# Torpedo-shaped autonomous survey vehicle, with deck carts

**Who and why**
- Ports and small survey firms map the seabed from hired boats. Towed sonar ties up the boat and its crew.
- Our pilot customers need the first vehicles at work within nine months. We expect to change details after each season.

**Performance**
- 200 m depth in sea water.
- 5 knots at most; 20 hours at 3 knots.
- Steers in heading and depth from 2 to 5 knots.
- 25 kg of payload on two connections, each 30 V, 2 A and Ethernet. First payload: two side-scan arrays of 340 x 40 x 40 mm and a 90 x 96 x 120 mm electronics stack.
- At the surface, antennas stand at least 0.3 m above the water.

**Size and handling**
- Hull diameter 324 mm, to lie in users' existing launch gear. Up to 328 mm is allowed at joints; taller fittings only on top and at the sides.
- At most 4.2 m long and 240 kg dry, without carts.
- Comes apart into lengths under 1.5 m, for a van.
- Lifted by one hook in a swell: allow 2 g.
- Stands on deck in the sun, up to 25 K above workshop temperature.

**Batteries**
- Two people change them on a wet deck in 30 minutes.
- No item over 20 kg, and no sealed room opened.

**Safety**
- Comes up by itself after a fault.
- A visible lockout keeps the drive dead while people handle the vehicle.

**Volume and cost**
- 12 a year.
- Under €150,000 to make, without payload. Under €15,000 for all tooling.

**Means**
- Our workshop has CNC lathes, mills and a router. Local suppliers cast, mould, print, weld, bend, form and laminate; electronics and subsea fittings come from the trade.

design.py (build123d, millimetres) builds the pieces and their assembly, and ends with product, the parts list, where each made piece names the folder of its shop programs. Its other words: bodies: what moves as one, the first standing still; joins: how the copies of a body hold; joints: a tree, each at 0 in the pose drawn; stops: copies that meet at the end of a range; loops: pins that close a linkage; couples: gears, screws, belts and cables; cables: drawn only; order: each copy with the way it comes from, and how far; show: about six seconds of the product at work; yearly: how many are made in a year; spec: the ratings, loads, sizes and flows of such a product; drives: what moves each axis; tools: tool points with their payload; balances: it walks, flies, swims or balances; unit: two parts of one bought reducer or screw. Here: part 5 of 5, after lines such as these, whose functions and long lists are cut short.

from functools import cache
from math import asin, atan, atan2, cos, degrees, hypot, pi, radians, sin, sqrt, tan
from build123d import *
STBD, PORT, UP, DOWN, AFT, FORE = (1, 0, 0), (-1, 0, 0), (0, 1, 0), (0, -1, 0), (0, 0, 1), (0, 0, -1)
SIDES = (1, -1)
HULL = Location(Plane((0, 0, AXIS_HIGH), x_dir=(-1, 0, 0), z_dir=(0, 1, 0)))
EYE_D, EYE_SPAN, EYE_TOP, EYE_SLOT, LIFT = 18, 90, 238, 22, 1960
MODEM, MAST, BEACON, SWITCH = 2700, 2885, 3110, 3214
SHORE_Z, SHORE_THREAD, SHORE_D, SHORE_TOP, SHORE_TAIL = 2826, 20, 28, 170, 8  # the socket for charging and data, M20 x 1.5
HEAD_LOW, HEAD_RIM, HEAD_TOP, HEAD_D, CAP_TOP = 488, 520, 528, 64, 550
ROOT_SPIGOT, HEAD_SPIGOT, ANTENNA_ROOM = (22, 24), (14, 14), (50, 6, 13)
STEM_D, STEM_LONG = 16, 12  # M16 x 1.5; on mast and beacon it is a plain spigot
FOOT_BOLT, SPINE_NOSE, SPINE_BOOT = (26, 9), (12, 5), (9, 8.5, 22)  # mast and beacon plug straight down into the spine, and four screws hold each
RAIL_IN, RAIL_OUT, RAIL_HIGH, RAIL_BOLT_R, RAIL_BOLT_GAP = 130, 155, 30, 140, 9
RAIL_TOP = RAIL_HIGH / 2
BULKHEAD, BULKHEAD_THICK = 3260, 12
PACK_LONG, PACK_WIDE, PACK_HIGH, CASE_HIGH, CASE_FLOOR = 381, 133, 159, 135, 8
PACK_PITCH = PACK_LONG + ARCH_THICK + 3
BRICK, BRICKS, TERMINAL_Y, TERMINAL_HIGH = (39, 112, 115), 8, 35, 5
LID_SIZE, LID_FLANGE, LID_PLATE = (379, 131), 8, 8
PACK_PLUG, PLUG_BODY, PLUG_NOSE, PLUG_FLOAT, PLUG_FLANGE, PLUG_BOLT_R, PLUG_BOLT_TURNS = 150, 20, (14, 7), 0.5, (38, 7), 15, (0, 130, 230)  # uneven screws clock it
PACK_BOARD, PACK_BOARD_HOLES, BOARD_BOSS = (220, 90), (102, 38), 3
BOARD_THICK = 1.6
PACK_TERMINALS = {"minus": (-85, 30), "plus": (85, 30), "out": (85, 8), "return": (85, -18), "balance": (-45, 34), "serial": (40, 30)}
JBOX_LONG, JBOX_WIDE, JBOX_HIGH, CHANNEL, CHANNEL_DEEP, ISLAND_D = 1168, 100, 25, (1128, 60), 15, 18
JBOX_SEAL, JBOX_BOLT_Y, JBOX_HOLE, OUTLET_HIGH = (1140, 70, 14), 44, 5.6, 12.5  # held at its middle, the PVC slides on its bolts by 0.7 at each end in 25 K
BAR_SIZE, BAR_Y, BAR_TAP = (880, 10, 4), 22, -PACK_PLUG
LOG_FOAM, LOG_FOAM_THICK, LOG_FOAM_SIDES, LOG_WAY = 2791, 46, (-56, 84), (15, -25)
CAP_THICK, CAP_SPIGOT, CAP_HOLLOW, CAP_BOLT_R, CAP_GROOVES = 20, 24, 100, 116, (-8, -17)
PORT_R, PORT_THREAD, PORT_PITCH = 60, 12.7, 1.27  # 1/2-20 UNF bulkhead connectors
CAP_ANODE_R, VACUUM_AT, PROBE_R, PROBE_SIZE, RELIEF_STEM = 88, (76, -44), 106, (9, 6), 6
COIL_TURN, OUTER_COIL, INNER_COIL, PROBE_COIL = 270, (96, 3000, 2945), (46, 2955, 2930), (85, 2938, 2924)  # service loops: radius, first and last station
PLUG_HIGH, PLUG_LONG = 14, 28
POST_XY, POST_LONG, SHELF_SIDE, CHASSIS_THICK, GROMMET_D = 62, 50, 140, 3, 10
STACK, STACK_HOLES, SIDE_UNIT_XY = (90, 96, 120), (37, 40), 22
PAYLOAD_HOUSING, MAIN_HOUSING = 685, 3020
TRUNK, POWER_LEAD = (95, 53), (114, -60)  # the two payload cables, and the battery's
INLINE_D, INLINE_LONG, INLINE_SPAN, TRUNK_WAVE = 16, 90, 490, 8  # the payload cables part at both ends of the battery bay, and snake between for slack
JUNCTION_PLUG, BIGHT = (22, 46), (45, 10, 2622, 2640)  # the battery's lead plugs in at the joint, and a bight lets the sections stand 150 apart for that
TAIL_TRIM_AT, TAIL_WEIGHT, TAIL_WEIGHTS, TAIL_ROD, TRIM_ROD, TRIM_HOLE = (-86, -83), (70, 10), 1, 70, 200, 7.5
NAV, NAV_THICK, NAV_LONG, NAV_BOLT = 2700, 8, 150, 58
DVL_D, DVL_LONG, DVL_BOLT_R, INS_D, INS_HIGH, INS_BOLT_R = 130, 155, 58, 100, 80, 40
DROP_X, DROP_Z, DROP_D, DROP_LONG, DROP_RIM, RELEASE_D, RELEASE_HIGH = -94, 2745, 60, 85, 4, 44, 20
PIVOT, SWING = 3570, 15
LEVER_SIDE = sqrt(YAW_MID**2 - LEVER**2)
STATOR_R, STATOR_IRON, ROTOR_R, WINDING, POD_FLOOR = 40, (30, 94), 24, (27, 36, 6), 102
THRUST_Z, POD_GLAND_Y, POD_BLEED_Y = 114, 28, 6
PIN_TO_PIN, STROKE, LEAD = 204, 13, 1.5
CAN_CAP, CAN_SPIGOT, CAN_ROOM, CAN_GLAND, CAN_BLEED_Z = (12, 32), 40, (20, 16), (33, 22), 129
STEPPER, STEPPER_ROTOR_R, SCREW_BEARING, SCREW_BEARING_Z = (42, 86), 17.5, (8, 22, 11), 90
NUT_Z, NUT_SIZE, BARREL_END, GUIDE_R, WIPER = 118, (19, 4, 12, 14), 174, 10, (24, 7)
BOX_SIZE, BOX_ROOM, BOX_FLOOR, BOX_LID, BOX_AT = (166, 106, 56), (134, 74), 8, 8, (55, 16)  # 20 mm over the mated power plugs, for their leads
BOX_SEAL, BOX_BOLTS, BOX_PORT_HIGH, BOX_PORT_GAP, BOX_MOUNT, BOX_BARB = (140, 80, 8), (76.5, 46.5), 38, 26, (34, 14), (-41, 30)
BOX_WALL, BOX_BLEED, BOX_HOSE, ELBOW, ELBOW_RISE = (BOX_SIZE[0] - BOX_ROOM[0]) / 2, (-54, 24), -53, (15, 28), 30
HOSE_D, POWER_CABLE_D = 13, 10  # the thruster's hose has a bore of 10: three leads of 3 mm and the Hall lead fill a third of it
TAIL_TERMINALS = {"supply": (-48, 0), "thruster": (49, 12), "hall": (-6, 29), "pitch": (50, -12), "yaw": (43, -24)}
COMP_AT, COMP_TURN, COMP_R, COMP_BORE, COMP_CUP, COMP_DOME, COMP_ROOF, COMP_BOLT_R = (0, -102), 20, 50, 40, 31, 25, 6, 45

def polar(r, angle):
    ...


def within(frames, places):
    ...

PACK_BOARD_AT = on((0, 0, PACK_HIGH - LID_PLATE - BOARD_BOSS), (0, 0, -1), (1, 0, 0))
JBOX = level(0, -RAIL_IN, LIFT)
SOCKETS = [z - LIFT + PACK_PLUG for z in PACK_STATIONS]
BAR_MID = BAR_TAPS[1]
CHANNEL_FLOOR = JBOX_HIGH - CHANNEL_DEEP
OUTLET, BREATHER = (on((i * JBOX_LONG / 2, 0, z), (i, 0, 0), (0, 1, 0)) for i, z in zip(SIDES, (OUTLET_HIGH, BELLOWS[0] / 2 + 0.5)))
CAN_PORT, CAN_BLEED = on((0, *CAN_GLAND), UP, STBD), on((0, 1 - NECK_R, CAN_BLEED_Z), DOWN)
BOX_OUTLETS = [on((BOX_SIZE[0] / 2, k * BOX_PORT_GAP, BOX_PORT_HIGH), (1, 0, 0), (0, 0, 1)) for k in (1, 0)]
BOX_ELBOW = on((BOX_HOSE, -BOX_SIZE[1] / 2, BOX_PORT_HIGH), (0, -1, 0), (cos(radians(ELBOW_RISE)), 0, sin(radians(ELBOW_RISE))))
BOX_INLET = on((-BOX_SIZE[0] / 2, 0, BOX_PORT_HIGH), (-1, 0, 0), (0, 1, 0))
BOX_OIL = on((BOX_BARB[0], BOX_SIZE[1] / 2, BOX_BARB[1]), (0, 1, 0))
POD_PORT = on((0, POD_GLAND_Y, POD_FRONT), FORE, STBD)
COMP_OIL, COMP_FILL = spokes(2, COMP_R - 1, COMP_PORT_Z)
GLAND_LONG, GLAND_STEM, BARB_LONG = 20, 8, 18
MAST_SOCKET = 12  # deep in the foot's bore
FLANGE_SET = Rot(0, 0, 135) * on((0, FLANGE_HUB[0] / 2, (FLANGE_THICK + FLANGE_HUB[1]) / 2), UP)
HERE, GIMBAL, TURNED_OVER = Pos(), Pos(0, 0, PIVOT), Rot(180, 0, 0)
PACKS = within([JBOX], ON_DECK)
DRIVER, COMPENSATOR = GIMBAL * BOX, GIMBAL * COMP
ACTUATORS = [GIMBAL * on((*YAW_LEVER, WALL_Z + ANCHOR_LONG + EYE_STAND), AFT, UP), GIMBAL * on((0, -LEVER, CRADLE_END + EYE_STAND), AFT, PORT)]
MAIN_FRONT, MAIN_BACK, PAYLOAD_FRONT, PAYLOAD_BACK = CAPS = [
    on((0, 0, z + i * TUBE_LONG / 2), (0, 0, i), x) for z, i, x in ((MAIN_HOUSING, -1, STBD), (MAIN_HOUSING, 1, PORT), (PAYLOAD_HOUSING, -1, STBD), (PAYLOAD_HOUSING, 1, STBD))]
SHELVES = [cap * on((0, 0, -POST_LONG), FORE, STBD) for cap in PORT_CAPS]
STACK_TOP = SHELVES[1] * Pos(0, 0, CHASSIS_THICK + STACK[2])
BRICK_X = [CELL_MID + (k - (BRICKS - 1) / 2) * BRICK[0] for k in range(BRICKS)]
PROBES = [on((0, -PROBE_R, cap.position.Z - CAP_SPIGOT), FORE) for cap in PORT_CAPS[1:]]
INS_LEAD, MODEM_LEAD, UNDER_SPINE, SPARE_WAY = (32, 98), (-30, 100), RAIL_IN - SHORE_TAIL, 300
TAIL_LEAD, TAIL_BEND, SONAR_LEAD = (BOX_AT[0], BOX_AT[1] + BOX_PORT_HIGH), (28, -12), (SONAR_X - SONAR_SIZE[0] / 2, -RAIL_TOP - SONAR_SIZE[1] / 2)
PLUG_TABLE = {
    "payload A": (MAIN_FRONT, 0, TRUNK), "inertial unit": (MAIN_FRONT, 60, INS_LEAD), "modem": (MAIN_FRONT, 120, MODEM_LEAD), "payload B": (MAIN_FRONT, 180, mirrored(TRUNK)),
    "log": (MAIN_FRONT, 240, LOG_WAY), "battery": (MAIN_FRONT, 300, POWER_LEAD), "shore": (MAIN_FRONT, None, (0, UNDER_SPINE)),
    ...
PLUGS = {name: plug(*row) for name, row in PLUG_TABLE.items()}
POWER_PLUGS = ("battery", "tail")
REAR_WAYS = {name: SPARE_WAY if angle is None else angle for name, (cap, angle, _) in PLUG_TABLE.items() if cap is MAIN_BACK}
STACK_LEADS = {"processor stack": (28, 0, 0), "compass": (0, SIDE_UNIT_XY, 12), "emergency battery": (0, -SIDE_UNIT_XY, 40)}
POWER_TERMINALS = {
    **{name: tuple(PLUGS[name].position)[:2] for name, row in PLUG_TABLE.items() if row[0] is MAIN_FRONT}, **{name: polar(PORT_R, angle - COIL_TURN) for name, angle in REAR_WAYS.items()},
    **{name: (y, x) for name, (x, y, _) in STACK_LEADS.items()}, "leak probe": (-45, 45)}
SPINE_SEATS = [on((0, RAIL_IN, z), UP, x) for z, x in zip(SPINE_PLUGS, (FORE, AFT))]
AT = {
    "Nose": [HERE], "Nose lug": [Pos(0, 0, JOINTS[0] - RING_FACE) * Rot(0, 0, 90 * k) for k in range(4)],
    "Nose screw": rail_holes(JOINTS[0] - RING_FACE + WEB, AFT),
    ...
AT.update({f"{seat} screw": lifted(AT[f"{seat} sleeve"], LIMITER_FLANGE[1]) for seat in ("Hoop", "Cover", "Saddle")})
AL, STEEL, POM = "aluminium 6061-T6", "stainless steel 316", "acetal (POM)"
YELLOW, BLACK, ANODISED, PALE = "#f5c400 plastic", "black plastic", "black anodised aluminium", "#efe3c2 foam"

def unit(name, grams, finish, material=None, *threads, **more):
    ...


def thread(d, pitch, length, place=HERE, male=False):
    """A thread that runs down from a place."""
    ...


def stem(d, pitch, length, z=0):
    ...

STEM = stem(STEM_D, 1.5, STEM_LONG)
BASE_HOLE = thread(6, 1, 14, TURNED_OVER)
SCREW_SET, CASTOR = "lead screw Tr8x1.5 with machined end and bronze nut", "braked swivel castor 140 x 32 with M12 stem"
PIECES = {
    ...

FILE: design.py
    "Release magnet": unit("subsea permanent holding magnet with release coil, 12 V 5 W, 200 N", 210, "steel", None, BASE_HOLE),
    "Shore socket": unit("shore power and Ethernet socket M20 x 1.5 with sealing cap, 25 A", 95, YELLOW, STEEL, stem(SHORE_THREAD, 1.5, RAIL_OUT - RAIL_IN)),
    "Modem transducer": unit("acoustic modem with transducer, 25 kHz, 12 V, M16 x 1.5 stem with a moulded lead", 260, BLACK, None, STEM),
    "Beacon": unit("acoustic tracking beacon with release output, 12 V, flanged, with a wet-mate socket in its spigot", 205, BLACK),
    "Magnetic switch": unit("potted magnetic stop switch, normally open, 50 V 0.5 A, M16 x 1.5 stem", 12, BLACK, None, STEM),
    "Depth sensor": unit("depth and sound-speed sensor 12 V, M16 x 1.5 stem", 240, "stainless steel", STEEL, STEM),
    "Antenna": unit("mast-head module: satellite and radio modems, GPS, their antennas and a strobe, serial line, 12 V", 60, "#55555c plastic"), "Anode": unit("zinc disc anode 40 x 10", 87, "zinc"),
    "Pipe flange": unit("four-bolt rail flange for 3/4 inch pipe", 260, "aluminium", "aluminium A356", thread(8, 1.25, 12, FLANGE_SET)),
    "Castor fork": unit(CASTOR, 750, "zinc steel", None, stem(12, 1.75, 20, 20)), "Castor wheel": unit(CASTOR, 260, "grey plastic"), "Castor tyre": unit(CASTOR, 150, "#b3262c plastic"),
}


def each(name, *numbers):
    """The names of a piece's copies: all, or those with these numbers."""
    return [f"{name}-{k}" for k in numbers or range(1, len(AT[name]) + 1)]


def share(name, k, of):
    """The copies that belong to the k-th of several like groups."""
    count = len(AT[name]) // of
    return each(name)[k * count:(k + 1) * count]


def every(*pieces):
    return [copy for name in pieces for copy in each(name)]


def span(name, first, last):
    return each(name, *range(first, last + 1))


def spot(point, frame=HERE):
    return [round(v, 3) for v in (HULL * frame * Pos(*point)).position]


def way(direction, frame=HERE):
    return [round(v, 5) + 0.0 for v in (HULL * frame * Pos(*direction)).position - (HULL * frame).position]


def put(copies, direction, travel, frame=HERE):
    """One step for each copy, or for a group (@name)."""
    return [{"put": [copy], "from": way(direction, frame), "travel": travel} for copy in ([copies] if isinstance(copies, str) else copies)]


def fit(copies, travel, direction=AFT):
    """Copies that go in along their own axes; those that come the same way share a step."""
    steps = {}
    for copy in copies:
        name, _, k = copy.rpartition("-")
        steps.setdefault(tuple(way(direction, AT[name][int(k) - 1])), []).append(copy)
    return [{"put": group, "from": list(coming), "travel": travel} for coming, group in steps.items()]


def aside(name, first, *steps):
    start = [{"put": [first] if isinstance(first, str) else first}] if first else []
    return [{"group": name, "steps": start + [s for some in steps for s in some]}]


def bearing(name, k, direction, travel):
    return [{"put": [f"{name} outer-{k}", f"{name} inner-{k}"], "from": way(direction), "travel": travel}]


def pack_steps(k):
    def own(name):
        return share(name, k, 3)

    lid = aside(f"lid {k + 1}", own("Pack lid"), fit(own("Guide bush"), 10), fit(own("Pack plug"), 40, FORE), fit(share("Plug screw", k, 6), 20), put(own("Pack board"), UP, 30), fit(own("Pack board screw"), 25), put(own("Lid ring"), UP, 10))
    return aside(f"pack {k + 1}", own("Pack case"), put(own("Brick"), DOWN, 140), lid, put(f"@lid {k + 1}", DOWN, 30), fit(own("Lid screw"), 35), put(own("Bladder"), FORE, 35),
                 put(own("Pack end plate"), FORE, 15), fit(own("End plate screw"), 20), fit(each("Fill plug", k + 1) + each("Relief valve", k + 1), 15), put(own("Pack handle"), UP, 20), fit(own("Handle screw"), 50))


def actuator_steps(k, name):
    def own(piece):
        return share(piece, k, 2)

    return aside(
        name, own("Actuator barrel"), bearing("Screw bearing", k + 1, FORE, 75), put(own("Bore circlip"), FORE, 65), put(own("Stepper stator"), FORE, 65),
        put(own("Lead screw"), AFT, 155), put(own("Stepper rotor"), FORE, 70), put(own("Rotor nut") + own("Encoder magnet"), FORE, 25), put(own("Lead nut"), AFT, 65),
        put(own("Actuator rod"), AFT, 60), fit(each("Bleed screw", 3 + k), 15), put(own("Rod bush") + own("Bush circlip") + own("Rod seal"), AFT, 85),
        aside(f"{name} cap", own("Actuator cap"), put(own("Encoder") + own("Actuator ring"), AFT, 30), fit(each("Gland", 3 + k), 15)), put(f"@{name} cap", FORE, 20), fit(own("Actuator screw"), 40))


def pinned(k):
    return fit(share("Clevis pin", k, 2), 22) + fit(share("Clevis clip", k, 2), 12, PORT)


def eye_steps(k):
    return aside(f"eye {k}", f"Eye bolt-{k}", fit([f"Eye nut-{k}"], 15, FORE)) + put(f"@eye {k}", AFT, 15, ACTUATORS[k - 1])


def cap_steps(k, name, first, connectors, plugs, *steps):
    rings = [step for ring in share("Cap ring", k, 4) for step in fit([ring], 30, FORE)]
    return aside(name, first, rings, fit(connectors, 30), fit(plugs, 20), *steps) + put(f"@{name}", AFT, 230, CAPS[k]) + fit(share("Cap screw", k, 4), 40)


def anode_steps(k):
    return fit([f"Anode-{k}"], 20) + fit([f"Anode screw-{k}"], 30)


def shelf_steps(k, stack, *steps):
    return (fit(share("Post", k, 3), 30) + aside(f"chassis {k}", f"Chassis-{k}", fit(share("Grommet", k - 1, 2), 10, FORE), fit([stack], 20), fit(share("Stack screw", k - 1, 2), 15), *steps)
            + put(f"@chassis {k}", AFT, 20, SHELVES[k]) + fit(share("Shelf screw", k, 3), 15))


def housing_seated(k, name):
    saddles, sleeves, screws = (share(piece, k, 2) for piece in ("Saddle", "Saddle sleeve", "Saddle screw"))
    return put(saddles[:2], DOWN, 40) + fit(sleeves[:4], 30) + fit(screws[:4], 45) + put(f"@{name}", UP, 300) + put(saddles[2:], UP, 130) + fit(sleeves[4:], 30) + fit(screws[4:], 45)


def lug_steps(k):
    return aside(f"lug {k}", f"Cover lug-{k}", fit([f"Cover sleeve-{k}"], 25)) + put(f"@lug {k}", DOWN, 60)


def trough_steps(section, hangers, *steps):
    k = ("Payload", "Battery", "Tail").index(section)
    return (aside(f"{section} trough", f"{section} trough-1", put(span("Trough lug", *hangers), UP, 60), *steps) + put(f"@{section} trough", DOWN, 170)
            + fit(share("Trough washer", k, 3), 10) + fit(share("Trough screw", k, 3), 60))


def cover_steps(section, lugs, lift, *steps):
    return aside(f"{section} cover", f"{section} cover-1", *map(lug_steps, range(lugs[0], lugs[1] + 1)), *steps) + put(f"@{section} cover", UP, lift) + fit(span("Cover screw", *lugs), 75)


def pack_seated(k):
    return pack_steps(k) + put(f"@pack {k + 1}", UP, 280) + fit(share("Tie nut", k, 3), 110)


def hoop_steps(k):
    return fit([f"Hoop backing-{k}"], 30, FORE) + fit(share("Hoop sleeve", k - 1, 2), 15) + fit([f"Hoop-{k}"], 30) + fit(share("Hoop screw", k - 1, 2), 25)


def cart_steps(k):
    def end(n):
        steps = [put(each("Cart angle", n + 1), FORE, 20), fit(share("Pipe flange", n, 6), 20), fit(share("Flange bolt", n, 6), 55), fit(share("Angle bolt", n, 6), 45),
                 fit(share("Cart washer", n, 6), 20), fit(share("Cart nut", n, 6), 20)]
        for c in (2 * n + 1, 2 * n + 2):
            steps.append([{"put": [f"Castor {part}-{c}" for part in ("fork", "wheel", "tyre")], "from": way(DOWN), "travel": 30}])
        return aside(f"cart end {n + 1}", f"Cart cradle-{n + 1}", *steps, fit(share("Castor nut", n, 6), 45))

    pipes = share("Long pipe", k, 2) if k < 2 else each("Short pipe")
    return aside(f"cart {k + 1}", [], end(2 * k), [{"put": [f"@cart end {2 * k + 1}"]}], put(pipes, AFT, 90), end(2 * k + 1), put(f"@cart end {2 * k + 2}", AFT, 140), fit(share("Pipe screw", k, 3), 150))


POD_STEPS = aside(
    "thruster", "Pod-1", put("Thruster stator-1", FORE, 100), bearing("Thrust bearing", 1, AFT, 35), bearing("Thrust bearing", 2, AFT, 25),
    aside("shaft", "Prop shaft-1", fit(["Key-1"], 10), put("Thruster rotor-1", FORE, 90), bearing("Front bearing", 1, FORE, 15)), put("@shaft", FORE, 175), put("Shaft circlip-1", AFT, 55),
    aside("carrier", "Seal carrier-1", put("Shaft seal-1", AFT, 15), put("Carrier ring-1", FORE, 10)), put("@carrier", AFT, 55), fit(each("Carrier screw"), 30),
    aside("pod cap", "Pod cap-1", put("Pod ring-1", AFT, 15), fit(each("Pivot bush", 3, 4), 15), fit(["Bleed screw-2", "Hose gland-1"], 15)), put("@pod cap", FORE, 20),
    put("Pitch horn-1", FORE, 10), fit(every("Pod screw", "Pitch horn screw"), 50))
TAILCONE_STEPS = aside(
    "tailcone", "Yaw ring-1", fit(each("Pivot bush", 1, 2), 15), POD_STEPS, put("@thruster", FORE, 200), fit(each("Trunnion", 3, 4), 30), fit(each("Trunnion lock", 3, 4), 10),
    put("Yaw horn-1", FORE, 40), fit(each("Yaw horn screw"), 25), actuator_steps(0, "yaw actuator"), put("@yaw actuator", FORE, 30), aside("anchor", "Yaw anchor-1", eye_steps(1)), put("@anchor", FORE, 30), pinned(0),
    aside("cradle", "Pitch cradle-1", eye_steps(2)), put("@cradle", FORE, 60), fit(each("Cradle screw"), 40), actuator_steps(1, "pitch actuator"), put("@pitch actuator", DOWN, 130), pinned(1),
    put("Gimbal mount-1", AFT, 220), fit(each("Trunnion", 1, 2), 45), fit(each("Trunnion lock", 1, 2), 15), put(each("Tail channel"), FORE, 20), fit(each("Mount screw"), 60),
    aside("bulkhead", "Bulkhead-1", fit(["Depth sensor-1", "Tail rod-1", "Cone foam-1"], 20), anode_steps(1), put(each("Tail weight"), AFT, TAIL_ROD), fit(["Trim nut-3"], TAIL_ROD),
          aside("driver box", "Driver box-1", put("Tail board-1", UP, 55), fit(each("Tail board screw"), 55), fit(each("Gland", 1, 2) + ["Hose elbow-1", "Power gland-1", "Hose barb-1"], 15)),
          put("@driver box", AFT, 30), fit(each("Box screw"), 30),
          aside("compensator", "Compensator cup-1", put(["Compensator spring-1", "Compensator piston-1", "Diaphragm-1", "Compensator dome-1"], AFT, 45), fit(["Hose barb-2", "Fill valve-1"], 15)),
          put("@compensator", AFT, 20), fit(each("Compensator screw"), 85)),
    put("@bulkhead", FORE, 200), fit(span("Bulkhead screw", 7, 11), 30),  # the hoses are made off now, with the box open
    put("Driver ring-1", UP, 15), aside("driver lid", "Driver lid-1", fit(["Bleed seat-1"], 20), fit(["Seat nut-1", "Bleed screw-1"], 15)), put("@driver lid", UP, 30),
    fit(each("Driver lid sleeve"), 15), fit(each("Driver lid screw"), 20),
    put("Duct spider-1", AFT, 70), fit(each("Spider screw"), 40), put("Thrust washer-1", AFT, 35), fit(["Key-2"], 10), put(["Propeller-1", "Spinner-1"], AFT, 35), fit(["Spinner screw-1"], 40), put("Duct-1", AFT, 95), fit(each("Duct screw"), 30))
TAIL_STEPS = aside(
    "tail section", "Socket ring-3", put(each("Tail rail"), AFT, 20), fit(span("Rail screw", 25, 28), 45), TAILCONE_STEPS, put("@tailcone", AFT, 40), fit(span("Bulkhead screw", 1, 4), 35),
    aside("main housing", "Housing tube-1",
          cap_steps(1, "processor cap", "Port cap-2", span("Wet connector", 7, 11) + ["Power connector-2"], ["Relief valve-4", "Port plug-2"], anode_steps(4), fit(["Leak probe-1"], 10),
                    shelf_steps(1, "Processor stack-1", fit(["Compass-1", "Emergency battery-1"], 20))),
          cap_steps(0, "power cap", "Port cap-1", span("Wet connector", 1, 6) + ["Power connector-1"], ["Port plug-1"], anode_steps(3), fit(share("Post", 0, 3), 30), fit(["Power board-1"], 20), fit(share("Shelf screw", 0, 3), 15))),
    housing_seated(1, "main housing"), put(each("Collar foam", 3, 4) + ["End foam-1"], UP, 130), put(each("Collar foam", 1, 2) + each("End foam", 2, 3), DOWN, 130),
    aside("navigation", "Nav plate-1", fit(["Inertial unit-1"], 20), fit(each("Inertial screw"), 25), fit(["Doppler log-1", "Release magnet-1"], 20), fit(each("Log screw") + ["Nav screw-5"], 25),
          put(each("Belly foam"), DOWN, 160)),
    put("@navigation", UP, 320), fit(span("Nav screw", 1, 4), 25),
    aside("spine", "Tail spine-1", fit(every("Magnetic switch", "Modem transducer", "Shore socket"), 40), put(each("Spine plug"), DOWN, 20)), put("@spine", UP, 50), fit(span("Rail screw", 29, 30) + span("Bulkhead screw", 5, 6), 45),
    *[fit([foam], 150, STBD) for foam in each("Nav foam") + span("Flank foam", 25, 28)], put("Beacon-1", UP, 30),
    aside("mast", "Mast foot-1", put("Mast socket-1", DOWN, 20), put(["Mast-1", "Mast head-1", "Antenna-1", "Mast cap-1"], UP, 30)), put("@mast", UP, 30), fit(each("Foot screw"), 25),
    trough_steps("Tail", (13, 18), put(each("Tail foam", 3, 4) + ["Log foam-1", "Drop guide-1"], UP, 180)), cover_steps("Tail", (21, 26), CAP_TOP + 10, hoop_steps(2), put(each("Tail foam", 1, 2), DOWN, 160)),
    fit(each("Tail screw"), 20), put("Drop weight-1", DOWN, 160), aside("stop key", "Switch key-1", put("Key magnet-1", DOWN, 10)), put("@stop key", UP, 30))
BATTERY_STEPS = aside(
    "battery section", "Socket ring-2", put(every("Battery rail", "Battery keel"), AFT, 20), put("Spigot ring-3", AFT, 20), fit(span("Rail screw", 13, 24) + share("Horn screw", 1, 2), 50), fit(["Joint dowel-3"], 15),
    aside("junction box", "Junction box-1", put(each("Bus bar"), UP, 25), fit(each("Bar screw"), 25), put("Deck ring-1", UP, 10),
          aside("deck", "Pack deck-1", fit(each("Deck socket"), 20, FORE), fit(span("Plug screw", 10, 18), 20), fit(each("Guide pin"), 15, FORE), fit(each("Socket seal"), 10)), put("@deck", UP, 25),
          fit(each("Deck screw") + ["Fill plug-4"], 50), fit(each("Deck washer"), 15), fit(each("Deck nut"), 15)),
    put("@junction box", UP, 300), fit(["Keel screw-1", "Junction connector-1", "Oil bellows-1"], 80), put("Ring foam-1", FORE, 70), put("Ring foam-2", AFT, 70),
    put(each("Bay arch"), UP, 270), fit(each("Arch screw") + each("Leg screw"), 45), fit(each("Tie rod"), 190), fit(each("Jam nut"), 190), put(each("Side foam"), UP, 250),
    pack_seated(1), put(each("Middle foam"), UP, 110),
    aside("lift point", "Lift beam-1", fit(each("Beam insert"), 20), put("Lift eye-1", UP, 15), fit(each("Eye screw"), 65)), put("@lift point", UP, 100), fit(each("Beam screw"), 30),
    pack_seated(0), pack_seated(2), put(each("Bilge foam"), DOWN, 80), *[fit([foam], 40, STBD) for foam in span("Flank foam", 1, 24)], trough_steps("Battery", (7, 12)))
PAYLOAD_STEPS = aside(
    "payload section", "Socket ring-1", put(each("Payload rail"), AFT, 20), put("Spigot ring-2", AFT, 20), fit(each("Rail screw", 1, 2, 3, 4, 7, 8, 9, 10) + share("Horn screw", 0, 2), 50), fit(["Joint dowel-2"], 15),
    put(each("Sonar array"), DOWN, 30), fit(each("Sonar screw"), 55),
    aside("payload housing", "Housing tube-2", cap_steps(2, "blank cap", "Blank cap-1", [], []),
          cap_steps(3, "sonar cap", "Port cap-3", span("Wet connector", 12, 15), each("Port plug", 3, 4) + ["Large port plug-1", "Relief valve-5"], anode_steps(5), fit(["Leak probe-2"], 10), shelf_steps(2, "Sonar processor-1"))),
    housing_seated(0, "payload housing"), put("Payload keel-1", DOWN, 40), fit(each("Rail screw", 5, 6, 11, 12), 45),
    fit(each("Trim rod"), 30), anode_steps(2), put(every("Trim weight", "Trim shim"), UP, 300), fit(each("Trim nut", 1, 2), 70), put(each("Payload foam"), UP, 300),
    trough_steps("Payload", (1, 6)), cover_steps("Payload", (1, 6), 260))
NOSE_STEPS = aside("nose", "Nose-1", hoop_steps(1), put(each("Nose lug"), AFT, 45), put("Spigot ring-1", AFT, 25), fit(each("Nose screw"), 65), fit(["Joint dowel-1"], 15))
# The battery's lead is plugged in as the tail closes up; the payload cables are led through the joints, and plugged in the open battery bay
VEHICLE_STEPS = aside(
    "vehicle", [], BATTERY_STEPS, [{"put": ["@battery section"]}], TAIL_STEPS, put("@tail section", AFT, 80), PAYLOAD_STEPS, put("@payload section", FORE, 100), NOSE_STEPS, put("@nose", FORE, 50),
    fit(each("Joint screw"), 25), put(each("Inline connector"), UP, 110), put(each("Top foam"), UP, 110), cover_steps("Battery", (7, 20), 260, put(each("Cover foam"), DOWN, 160)),
    [{"put": each("Band"), "in_place": "opened"}], fit(each("Band screw"), 22), fit(each("Band nut"), 12))
ORDER = [*cart_steps(0), {"put": ["@cart 1"]}, *cart_steps(1), *put("@cart 2", UP, 100), *cart_steps(2), *put("@cart 3", UP, 100), *VEHICLE_STEPS, *put("@vehicle", UP, 160)]


def joined(how, firsts, seconds):
    """Each of the first copies with its own of the second, in order."""
    firsts, seconds = ([c] if isinstance(c, str) else c for c in (firsts, seconds))
    return [[a, seconds[k * len(seconds) // len(firsts)], how] for k, a in enumerate(firsts)]


# Glue is ABS cement on lugs, backings and the drop guide, retaining compound on motors and lead nuts, and epoxy elsewhere.
# Screws in the tailcone, but for those of the acrylic lid, and the rotor nuts are set with thread locker; it is not listed as a join
JOINS = [
    *joined("glue", each("Nose lug"), "Nose-1"), *joined("rests", span("Top foam", 1, 3) + each("Middle foam") + span("Top foam", 4, 6), each("Pack case")),
    *joined("glue", span("Cover lug", 1, 6), "Payload cover-1"), *joined("glue", span("Cover lug", 7, 20), "Battery cover-1"), *joined("glue", span("Cover lug", 21, 26), "Tail cover-1"),
    *joined("glue", each("Trough lug"), every("Payload trough", "Battery trough", "Tail trough")), *joined("glue", each("Hoop backing"), ["Nose-1", "Tail cover-1"]),
    *joined("press", each("Hoop sleeve"), each("Hoop backing")), *joined("press", each("Cover sleeve"), each("Cover lug")), *joined("press", each("Saddle sleeve"), each("Saddle")),
    *joined("clamp", each("Band"), each("Socket ring")), *joined("press", each("Joint dowel"), each("Spigot ring")), *joined("press", each("Guide pin"), "Pack deck-1"),
    *joined("glue", ["Mast foot-1", "Mast head-1"], "Mast-1"), *joined("glue", ["Antenna-1", "Mast cap-1"], "Mast head-1"), *joined("glue", "Mast socket-1", "Mast foot-1"),
    *joined("glue", each("Spine plug"), "Tail spine-1"), *joined("press", each("Guide bush"), each("Pack lid")), *joined("rests", each("Inline connector"), each("Side foam", 1, 2, 5, 6)),
    *joined("glue", "Key magnet-1", "Switch key-1"), *joined("glue", each("Leak probe"), each("Port cap", 2, 3)), *joined("glue", "Drop guide-1", "Tail trough-1"), *joined("glue", each("Belly foam"), "Nav plate-1"),
    *joined("glue", each("Flank foam"), each("Battery rail") * 5 + each("Battery rail")[::-1] * 7 + each("Tail rail")[::-1] * 2),
    *joined("glue", each("Side foam"), each("Battery rail") * 3), *joined("glue", each("Payload foam"), "Payload keel-1"), *joined("glue", every("Collar foam", "End foam"), "Housing tube-1"),
    *joined("glue", each("Bilge foam"), "Junction box-1"), *joined("glue", each("Nav foam"), "Tail spine-1"),
    *joined("glue", each("Cover foam"), "Battery cover-1"), *joined("glue", each("Ring foam"), ["Socket ring-2", "Spigot ring-3"]), *joined("glue", each("Tail foam"), ["Tail cover-1", "Tail trough-1"]), *joined("glue", "Log foam-1", "Tail trough-1"),
    *joined("glue", "Cone foam-1", "Bulkhead-1"),
    *joined("glue", each("Brick"), each("Pack case")), *joined("glue", "Compass-1", "Processor stack-1"), *joined("press", each("Grommet"), each("Chassis")),
    *joined("magnet", "Drop weight-1", "Release magnet-1"),
    *joined("press", each("Pivot bush"), ["Yaw ring-1", "Pod cap-1"]), *joined("glue", "Thruster stator-1", "Pod-1"), *joined("glue", "Thruster rotor-1", "Prop shaft-1"),
    *joined("press", every("Front bearing inner", "Thrust bearing inner"), "Prop shaft-1"), *joined("press", "Shaft seal-1", "Seal carrier-1"),
    *joined("glue", each("Stepper stator"), each("Actuator barrel")), *joined("press", each("Rod bush"), each("Actuator barrel")), *joined("press", each("Rod seal"), each("Actuator barrel")),
    *joined("glue", each("Lead nut"), each("Actuator rod")), *joined("glue", each("Encoder"), each("Actuator cap")), *joined("glue", each("Encoder magnet"), each("Lead screw")),
    *joined("rests", each("Cart cradle"), every("Payload trough", "Battery trough", "Tail trough"))]


def actuator_bodies(k, axis):
    def own(*pieces):
        return [copy for name in pieces for copy in share(name, k, 2)]

    return {
        f"{axis} actuator": own("Actuator cap", "Actuator barrel", "Rod bush", "Stepper stator", "Screw bearing outer", "Bore circlip", "Bush circlip", "Encoder", "Rod seal", "Actuator ring", "Actuator screw")
        + each("Gland", 3 + k) + each("Bleed screw", 3 + k) + each("Clevis pin", 2 * k + 1) + each("Clevis clip", 2 * k + 1),
        f"{axis} rod": own("Actuator rod", "Lead nut") + each("Clevis pin", 2 * k + 2) + each("Clevis clip", 2 * k + 2),
        f"{axis} screw": own("Lead screw", "Stepper rotor", "Rotor nut", "Screw bearing inner", "Encoder magnet")}


def actuator_joints(k, axis, base):
    at, along = spot((0, 0, 0), ACTUATORS[k]), way(AFT)
    return [
        {"name": f"{axis} swivel", "type": "hinge", "on": base, "moves": f"{axis} actuator", "at": at, "axis": way(STBD, ACTUATORS[k]), "range": [-5, 5]},
        {"name": f"{axis} stroke", "type": "slide", "on": f"{axis} actuator", "moves": f"{axis} rod", "at": spot((0, 0, BARREL_END), ACTUATORS[k]), "axis": along, "range": [-STROKE, STROKE]},
        {"name": f"{axis} motor", "type": "hinge", "on": f"{axis} actuator", "moves": f"{axis} screw", "at": spot((0, 0, SCREW_BEARING_Z), ACTUATORS[k]), "axis": along}]


def cable(d, points, bodies=("hull",), frame=HERE, finish="black rubber"):
    """Straight runs between points, with bends of 3.5 diameters; bodies: one for each point, the last for all that follow."""
    points = [Vector(p) for p in points]
    runs = [(b - a).normalized() for a, b in zip(points, points[1:])]
    body = [*bodies, *[bodies[-1]] * len(points)]
    through = [(body[0], points[0], runs[0])]
    for k, (before, after) in enumerate(zip(runs, runs[1:]), 1):
        reach = 3.5 * d * tan(radians(before.get_angle(after)) / 2)
        through += [(body[k], points[k] - before * reach, before), (body[k], points[k] + after * reach, after)] if reach > 0.01 else [(body[k], points[k], after)]
    through.append((body[len(points) - 1], points[-1], runs[-1]))
    return {"d": d, "finish": finish, "through": [[name, spot(p, frame), way(run, frame)] for name, p, run in through]}


def point(frame, *xyz):
    return tuple((frame * Pos(*xyz)).position)


def leaving(name):
    """From a connector's plug to the corner where its cable turns along the hull."""
    start = point(PLUGS[name], PLUG_LONG, 0, PLUG_HIGH)
    return [start, (*PLUG_TABLE[name][2], start[2])]


def wet(name, d, z, *onward):
    return cable(d, [*leaving(name), (*PLUG_TABLE[name][2], z), *onward])


def coiled(d, start, coil, turn, terminal):
    """A lead that winds inside the main housing on its way to the power board: the front cap comes out by 200 with it plugged in."""
    (r, first, last), end, steps = coil, point(SHELVES[0], *POWER_TERMINALS[terminal], BOARD_THICK), round(abs(turn) / 45)
    begin = degrees(atan2(start[-1][1], start[-1][0]))
    loop = [(*polar(r, begin + turn * k / steps), first + (last - first) * k / steps) for k in range(1, steps)]
    return cable(d, [*start, (*start[-1][:2], first), *loop, (*end[:2], last), end])


def dry(name):
    """From the inner end of a connector to its plug on the power board."""
    d, (x, y, z) = 5 if name in (*POWER_PLUGS, "shore") else 3, point(PLUGS[name], 0, 0, -CAP_THICK)
    if name not in REAR_WAYS:
        return cable(d, [(x, y, z), point(SHELVES[0], x, y, 0)])
    across = [(x, y, z - 12), (*polar(PORT_R, SPARE_WAY), z - POST_LONG + 12)] * (REAR_WAYS[name] == SPARE_WAY)
    return coiled(d, [(x, y, z), *across], OUTER_COIL, -COIL_TURN, name)


def to_sonar_processor(start):
    x, y, z = start
    z1 = point(SHELVES[2], 0, 0, CHASSIS_THICK + STACK[2] * 0.3)[2]
    return cable(3, [start, (x, y, z1), (x * STACK[0] / 4 / PORT_R, 0, z1) if abs(y) < 1 else (x / 2, -0.3 * STACK[1], z1)])


def pack_cables(pack):
    top = CASE_FLOOR + BRICK[2] + TERMINAL_HIGH

    def terminal(name):
        return point(PACK_BOARD_AT, *PACK_TERMINALS[name], BOARD_THICK)

    def to_plug(name, y):
        return [terminal(name), (PACK_PLUG - 32, y, top + 2), (PACK_PLUG, y, PACK_HIGH - LID_PLATE - PLUG_FLANGE[1])]

    def looped(k, name, *corners):
        """With slack to lift the lid by 150."""
        return [(BRICK_X[k], 6 - TERMINAL_Y, top - 2), *[(x, y, top) for x, y in corners], terminal(name)]

    links = [[(a + 6, TERMINAL_Y * (-1) ** k, top - 2), (b - 6, TERMINAL_Y * (-1) ** k, top - 2)] for k, (a, b) in enumerate(zip(BRICK_X, BRICK_X[1:]))]
    leads = [looped(0, "minus", (-118, 22), (-55, 22), (-55, -20)), looped(-1, "plus", (150, 22), (60, 22), (60, -15)), to_plug("out", 0), to_plug("return", 8)]
    signals = [looped(2, "balance", (-40, 15), (40, 15), (40, -20), (-25, -20)), to_plug("serial", -8)]
    return [cable(3.5, ends, frame=pack, finish="red rubber") for ends in links + leads] + [cable(2, ends, frame=pack) for ends in signals]


def in_driver_box(name, gland, high, d=3, pin=0, aside=0):
    """A lead that rises out of its plug on the tail board, and turns into its gland."""
    (x, y), ends = TAIL_TERMINALS[name], [Vector(point(gland, 0, aside, -deep)) for deep in (BOX_WALL + 6, GLAND_STEM)]
    return cable(d, [(x, y + pin, BOX_FLOOR + BOARD_BOSS + BOARD_THICK), (x, y + pin, high), *ends[name == "supply":]], frame=DRIVER)


def trunk(i, here, there):
    """A payload cable in its three lengths; the middle one snakes in the side foam."""
    x, y, step = i * TRUNK[0], TRUNK[1], PACK_PITCH / 10
    far, near = ([(x, y, LIFT + k * (INLINE_SPAN + j * INLINE_LONG / 2)) for k in (1, -1)] for j in SIDES)
    waves = [(x + i * TRUNK_WAVE * (-1) ** k * (abs(k) < 11), y, LIFT - k * step) for k in range(-11, 12)]
    return [cable(7, leaving(here) + far[:1]), cable(7, [near[0], *waves, near[1]]), cable(7, far[1:] + leaving(there)[::-1])]


def through(gland):
    return [point(gland, 0, 0, z) for z in (-GLAND_STEM, GLAND_LONG)]


def in_tail(*points):
    return [(x, y, z + PIVOT) for x, y, z in points]


def into_actuator(k):
    return [point(ACTUATORS[k] * CAN_PORT, 0, 0, GLAND_LONG + 22), point(ACTUATORS[k], 0, 13, CAN_GLAND[1])]


STEM_END, BAR_TOP, BOX_Y, OUTLETS = RAIL_OUT - STEM_LONG, CHANNEL_FLOOR + BAR_SIZE[2], TAIL_LEAD[1], within([DRIVER], BOX_OUTLETS)
BUS_END, RELEASE_Y, HOSE, LEAD_HIGH = JBOX_LONG / 2 - GLAND_STEM, RAIL_TOP - RELEASE_HIGH / 2, "#c9a15a rubber", BOX_SIZE[2] - 6
BOOT_ENDS = [point(seat, 0, SPINE_BOOT[2], -SPINE_BOOT[1] / 2) for seat in SPINE_SEATS]
OUTLET_Y, OIL_TURN = point(JBOX * OUTLET)[1], point(DRIVER * BOX_OIL, 0, 0, BARB_LONG + 22)
ARCH_OF_HOSE = [point(DRIVER * BOX_ELBOW, reach, 0, ELBOW[0]) for reach in (ELBOW[1], ELBOW[1] + 84)] + [point(GIMBAL * POD_PORT, 0, 0, GLAND_LONG + 38)]
# Rails, and what they feed:
#   30 V: three packs in parallel (each fused at 15 A and switched by its own board, whose serial line is isolated), bus bars, 2 x 6 mm2 and a 60 A connector to the power board.
#     Each pack's own electronics have a 0.5 A fuse and switch themselves off at its cut-off; a charger or a magnet wakes them.
#   30 V, fused at 30 A and cut when the stop key is out: 60 A connector, 2 x 4 mm2, tail board (28 A at the peak of all three drives). There a three-phase bridge drives the thruster
#     (26 A at 7 N m) and reads its Hall sensors through the thruster's hose, and one stepper driver each (2 A) drives yaw and pitch and reads the encoders. There are no brakes.
#   30 V, fused at 10 A, so that a short in the tail leaves it up: both converters, payload A and B (2 A each, switched, with Ethernet) and the Doppler log (1 A).
#   12 V, 3 A, from the power board's converter: inertial unit (fused at 1.5 A), depth sensor (0.5 A), and the emergency battery's float charge.
#   12 V from that rail or, while the key is in, from the emergency battery through 1.5 ohms: beacon (fused at 0.5 A), modem (1 A), and the mast's radios and strobe (1 A).
#   12 V from both by diodes of its own, fused at 1 A: the drop weight's release.
#     The processor (on a leak, too), the beacon or the loss of the 12 V rail lets the weight go.
#   5 V, 3 A, from its second converter: processor stack, compass, leak probe. The sonar processor reads the payload housing's probe.
#   Shore: 33.6 V, 20 A to charge, through a 25 A fuse and an ideal diode that leaves the open socket dead; and Ethernet.
CABLES = [
    *[c for pack in PACKS for c in pack_cables(pack)],
    *[cable(3.5, [(x - 17, j * 8, JBOX_HIGH - 5), (x + BAR_TAP + 4.5, j * BAR_Y, BAR_TOP + 1.75)], frame=JBOX, finish="red rubber") for x in SOCKETS for j in SIDES],
    *[cable(2, [(a + 11, 15, JBOX_HIGH - 1.5), (b - 11, 15, JBOX_HIGH - 1.5)], frame=JBOX) for a, b in zip(SOCKETS, SOCKETS[1:])],
    *[cable(4.3, [(BUS_END, j * 2.5, OUTLET_HIGH), (BAR_MID + BAR_SIZE[0] / 2, j * BAR_Y, OUTLET_HIGH)], frame=JBOX, finish="red rubber") for j in SIDES],
    cable(2, [(BUS_END, 0, OUTLET_HIGH + 4), (SOCKETS[2] + PLUG_FLANGE[0] / 2, 0, JBOX_HIGH - PLUG_FLANGE[1] + 1)], frame=JBOX),
    wet("battery", POWER_CABLE_D, BIGHT[3], (POWER_LEAD[0], BIGHT[1], BIGHT[2]), BIGHT[:3], (0, OUTLET_Y, BIGHT[2] + 5), point(JBOX * OUTLET, 0, 0, JUNCTION_PLUG[1])),
    *trunk(1, "payload A", "interface A"), *trunk(-1, "payload B", "interface B"), cable(5, leaving("starboard sonar")), cable(5, leaving("port sonar")),
    wet("inertial unit", 5, NAV + sqrt(INS_D**2 / 4 - INS_LEAD[0] ** 2)), wet("log", 5, NAV + sqrt(DVL_D**2 / 4 - LOG_WAY[0] ** 2)), cable(7, leaving("shore")), cable(4, leaving("switch")),
    wet("modem", 5, NAV + 100, (0, MODEM_LEAD[1], NAV + 75), (0, UNDER_SPINE - 2, NAV + 55), (0, UNDER_SPINE - 2, MODEM), (0, STEM_END, MODEM)),
    wet("mast", 4, MAST, BOOT_ENDS[0]), wet("beacon", 4, BEACON, BOOT_ENDS[1]),
    cable(4, [(0, STEM_END + MAST_SOCKET, MAST), (0, HEAD_TOP - ANTENNA_ROOM[1], MAST)]),
    wet("release", 4, SHORE_Z, (DROP_X, RELEASE_Y, DROP_Z + 50), (DROP_X, RELEASE_Y, DROP_Z + RELEASE_D / 2)), wet("depth", 4, BULKHEAD),
    cable(9, leaving("tail") + [(*TAIL_LEAD, leaving("tail")[0][2])] + through(DRIVER * BOX_INLET)[::-1]),
    *[dry(name) for name, row in PLUG_TABLE.items() if row[0] is not PAYLOAD_BACK],
    *[coiled(3, [point(STACK_TOP, *start)], INNER_COIL, COIL_TURN, name) for name, start in STACK_LEADS.items()], coiled(2, [point(PROBES[0], 0, 0, PROBE_SIZE[1])], PROBE_COIL, COIL_TURN - 45, "leak probe"),
    *[to_sonar_processor(point(PLUGS[name], 0, 0, -CAP_THICK)) for name, row in PLUG_TABLE.items() if row[0] is PAYLOAD_BACK], to_sonar_processor(point(PROBES[1], 0, 0, PROBE_SIZE[1])),
    *[in_driver_box("supply", BOX_INLET * Rot(0, 0, 90), LEAD_HIGH, 3.5, 4.2 * j, -2 * j) for j in SIDES], *[in_driver_box("thruster", BOX_ELBOW, LEAD_HIGH, 3, 8.4 * k, 3.3 * k) for k in (-1, 0, 1)],
    in_driver_box("hall", BOX_ELBOW * Pos(-3.3, 0, 0), BOX_PORT_HIGH, 2.5), in_driver_box("yaw", BOX_OUTLETS[0], BOX_PORT_HIGH + 6), in_driver_box("pitch", BOX_OUTLETS[1], BOX_PORT_HIGH - 2),
    cable(3, [(0, 0, -GLAND_STEM), (0, 0, ELBOW[0]), (ELBOW[1], 0, ELBOW[0])], frame=DRIVER * BOX_ELBOW),
    # the thruster's hose arches over the yaw actuator: it is 236 long between its glands, and bends to R50 at the least with both helms hard over
    cable(HOSE_D, ARCH_OF_HOSE + through(GIMBAL * POD_PORT)[::-1], ["hull"] * 2 + ["pod"], finish=HOSE),
    cable(7, [point(GIMBAL * POD_PORT, 0, 0, -GLAND_STEM), (0, POD_GLAND_Y, PIVOT + STATOR_IRON[0] - WINDING[2])], ["pod"]),
    cable(6, through(OUTLETS[0]) + in_tail((BOX_AT[0] + BOX_PORT_GAP, BOX_Y, -84), (72, 0, -102), (-62, 0, -102), (-86, 30, -128), (-112, LEVER_SIDE, -168)) + into_actuator(0), ["hull"] * 7 + ["yaw actuator"], finish=HOSE),
    cable(6, through(OUTLETS[1]) + in_tail((BOX_AT[0], BOX_Y, -76), (29, -15, -82), (29, -80, -95), (29, -104, -164)) + into_actuator(1), ["hull"] * 3 + ["yaw ring"] * 3 + ["pitch actuator"], finish=HOSE),
    *[cable(1.5, [point(turn, 0, 11, CAN_ROOM[1] + 8), point(turn, 0, CAN_ROOM[0] - 1, STEPPER[0])], [f"{axis} actuator"], ACTUATORS[k])
      for k, axis in enumerate(("yaw", "pitch")) for turn in (Rot(0, 0, 45 + 90 * n) for n in range(4))],
    cable(6, [point(COMPENSATOR * COMP_OIL, 0, 0, BARB_LONG), (OIL_TURN[0], COMP_AT[1] + OIL_TURN[0] * tan(radians(COMP_TURN)), OIL_TURN[2]), OIL_TURN,
              point(DRIVER * BOX_OIL, 0, 0, BARB_LONG)], finish=HOSE),  # oil hose
]

CROSSING = spot((0, 0, PIVOT))

product = {
    "name": "Autonomous underwater vehicle on its deck carts",
    "yearly": 12,
    "pieces": PIECES,
    "bodies": {
        "hull": ["Battery keel-1"],
        "yaw ring": every("Yaw ring", "Yaw horn", "Yaw horn screw", "Pitch cradle", "Cradle screw") + each("Pivot bush", 1, 2) + each("Trunnion", 3, 4) + each("Trunnion lock", 3, 4) + ["Eye bolt-2", "Eye nut-2"],
        "pod": every("Pod", "Pod cap", "Pod ring", "Pod screw", "Thruster stator", "Front bearing outer", "Thrust bearing outer", "Seal carrier", "Carrier ring", "Shaft seal", "Carrier screw",
                     "Duct spider", "Spider screw", "Duct", "Duct screw", "Pitch horn", "Pitch horn screw", "Hose gland") + each("Pivot bush", 3, 4) + ["Bleed screw-2"],
        "propeller": every("Prop shaft", "Thruster rotor", "Key", "Shaft circlip", "Front bearing inner", "Thrust bearing inner", "Thrust washer", "Propeller", "Spinner", "Spinner screw"),
        **actuator_bodies(0, "yaw"), **actuator_bodies(1, "pitch")},
    "joins": JOINS,
    "joints": [
        {"name": "yaw", "type": "hinge", "on": "hull", "moves": "yaw ring", "at": CROSSING, "axis": way(UP), "range": [-SWING, SWING]},
        {"name": "pitch", "type": "hinge", "on": "yaw ring", "moves": "pod", "at": CROSSING, "axis": way(STBD), "range": [-SWING, SWING]},
        {"name": "propeller", "type": "hinge", "on": "pod", "moves": "propeller", "at": spot((0, 0, PIVOT + THRUST_Z)), "axis": way(FORE)},
        *actuator_joints(0, "yaw", "hull"), *actuator_joints(1, "pitch", "yaw ring")],
    "loops": [{"between": [f"{axis} rod", body], "at": spot((0, 0, PIN_TO_PIN), ACTUATORS[k]), "axis": way(STBD, ACTUATORS[k])} for k, (axis, body) in enumerate((("yaw", "yaw ring"), ("pitch", "pod")))],
    "couples": [{"follows": f"{axis} motor", "drive": f"{axis} stroke", "ratio": -360 / LEAD, "between": [f"Lead screw-{k}", f"Lead nut-{k}"], "unit": True} for k, axis in enumerate(("yaw", "pitch"), 1)],
    "stops": [{"joint": f"{axis} stroke", "at": at, "between": [f"Lead nut-{k}", f"{piece}-{k}"]} for k, axis in enumerate(("yaw", "pitch"), 1) for at, piece in ((-STROKE, "Actuator barrel"), (STROKE, "Rod bush"))],
    "drives": [
        # At the driver's 2 A peak in eighth steps the motor gives 0.89 N m, and 0.8 at the 320 rpm of full speed. Less the seal's drag, on a 1.5 mm lead at 34%, that is 1100 N, and the screw locks itself.
        # The lever is 40 mm in the middle, and at its shortest 26.7 in pitch and 30.3 in yaw: 29 and 33 N m, where full helm at 5 knots asks 22
        *[{"joint": axis, "by": [f"Stepper stator-{k}", f"Stepper rotor-{k}"], "rated": 24, "peak": 26, "speed": 12} for k, axis in enumerate(("yaw", "pitch"), 1)],
        {"joint": "propeller", "by": ["Thruster stator-1", "Thruster rotor-1"], "rated": 5, "peak": 7, "speed": 5400}],
    # The bay's rating; the sonar drawn in it weighs 16 kg, and a heavier payload takes the place of trim weights
    "tools": [{"on": "Payload keel-1", "at": spot((0, 0, PAYLOAD_HOUSING)), "payload_kg": 25}],
    "balances": True,  # it swims
    "cables": CABLES,
    # Packs and junction box are filled under vacuum through their plugs, and so is the tail through its fill valve. It is then bled at driver lid and pod cap and, thruster up, at both actuators,
    # and pumped on until the compensator's piston stands 6 off its floor; the 5 litres of oil are not drawn
    # Both dry housings are tested under vacuum through a port plug, after closing and before a dive
    "order": ORDER,
    "show": [
        {"move": {"propeller": 720}, "seconds": 1, "steady": True}, {"move": {"propeller": 1440, "yaw": SWING}, "seconds": 1}, {"move": {"propeller": 2520, "yaw": -SWING}, "seconds": 1.5},
        {"move": {"propeller": 3240, "yaw": 0, "pitch": SWING}, "seconds": 1}, {"move": {"propeller": 4320, "pitch": -SWING}, "seconds": 1.5}, {"move": {"propeller": 5040, "pitch": 0}, "seconds": 1}],
    "spec": {"grams": 213000 + 37000, "volts": 30},  # the vehicle's dry mass, and an estimate for the three carts
}
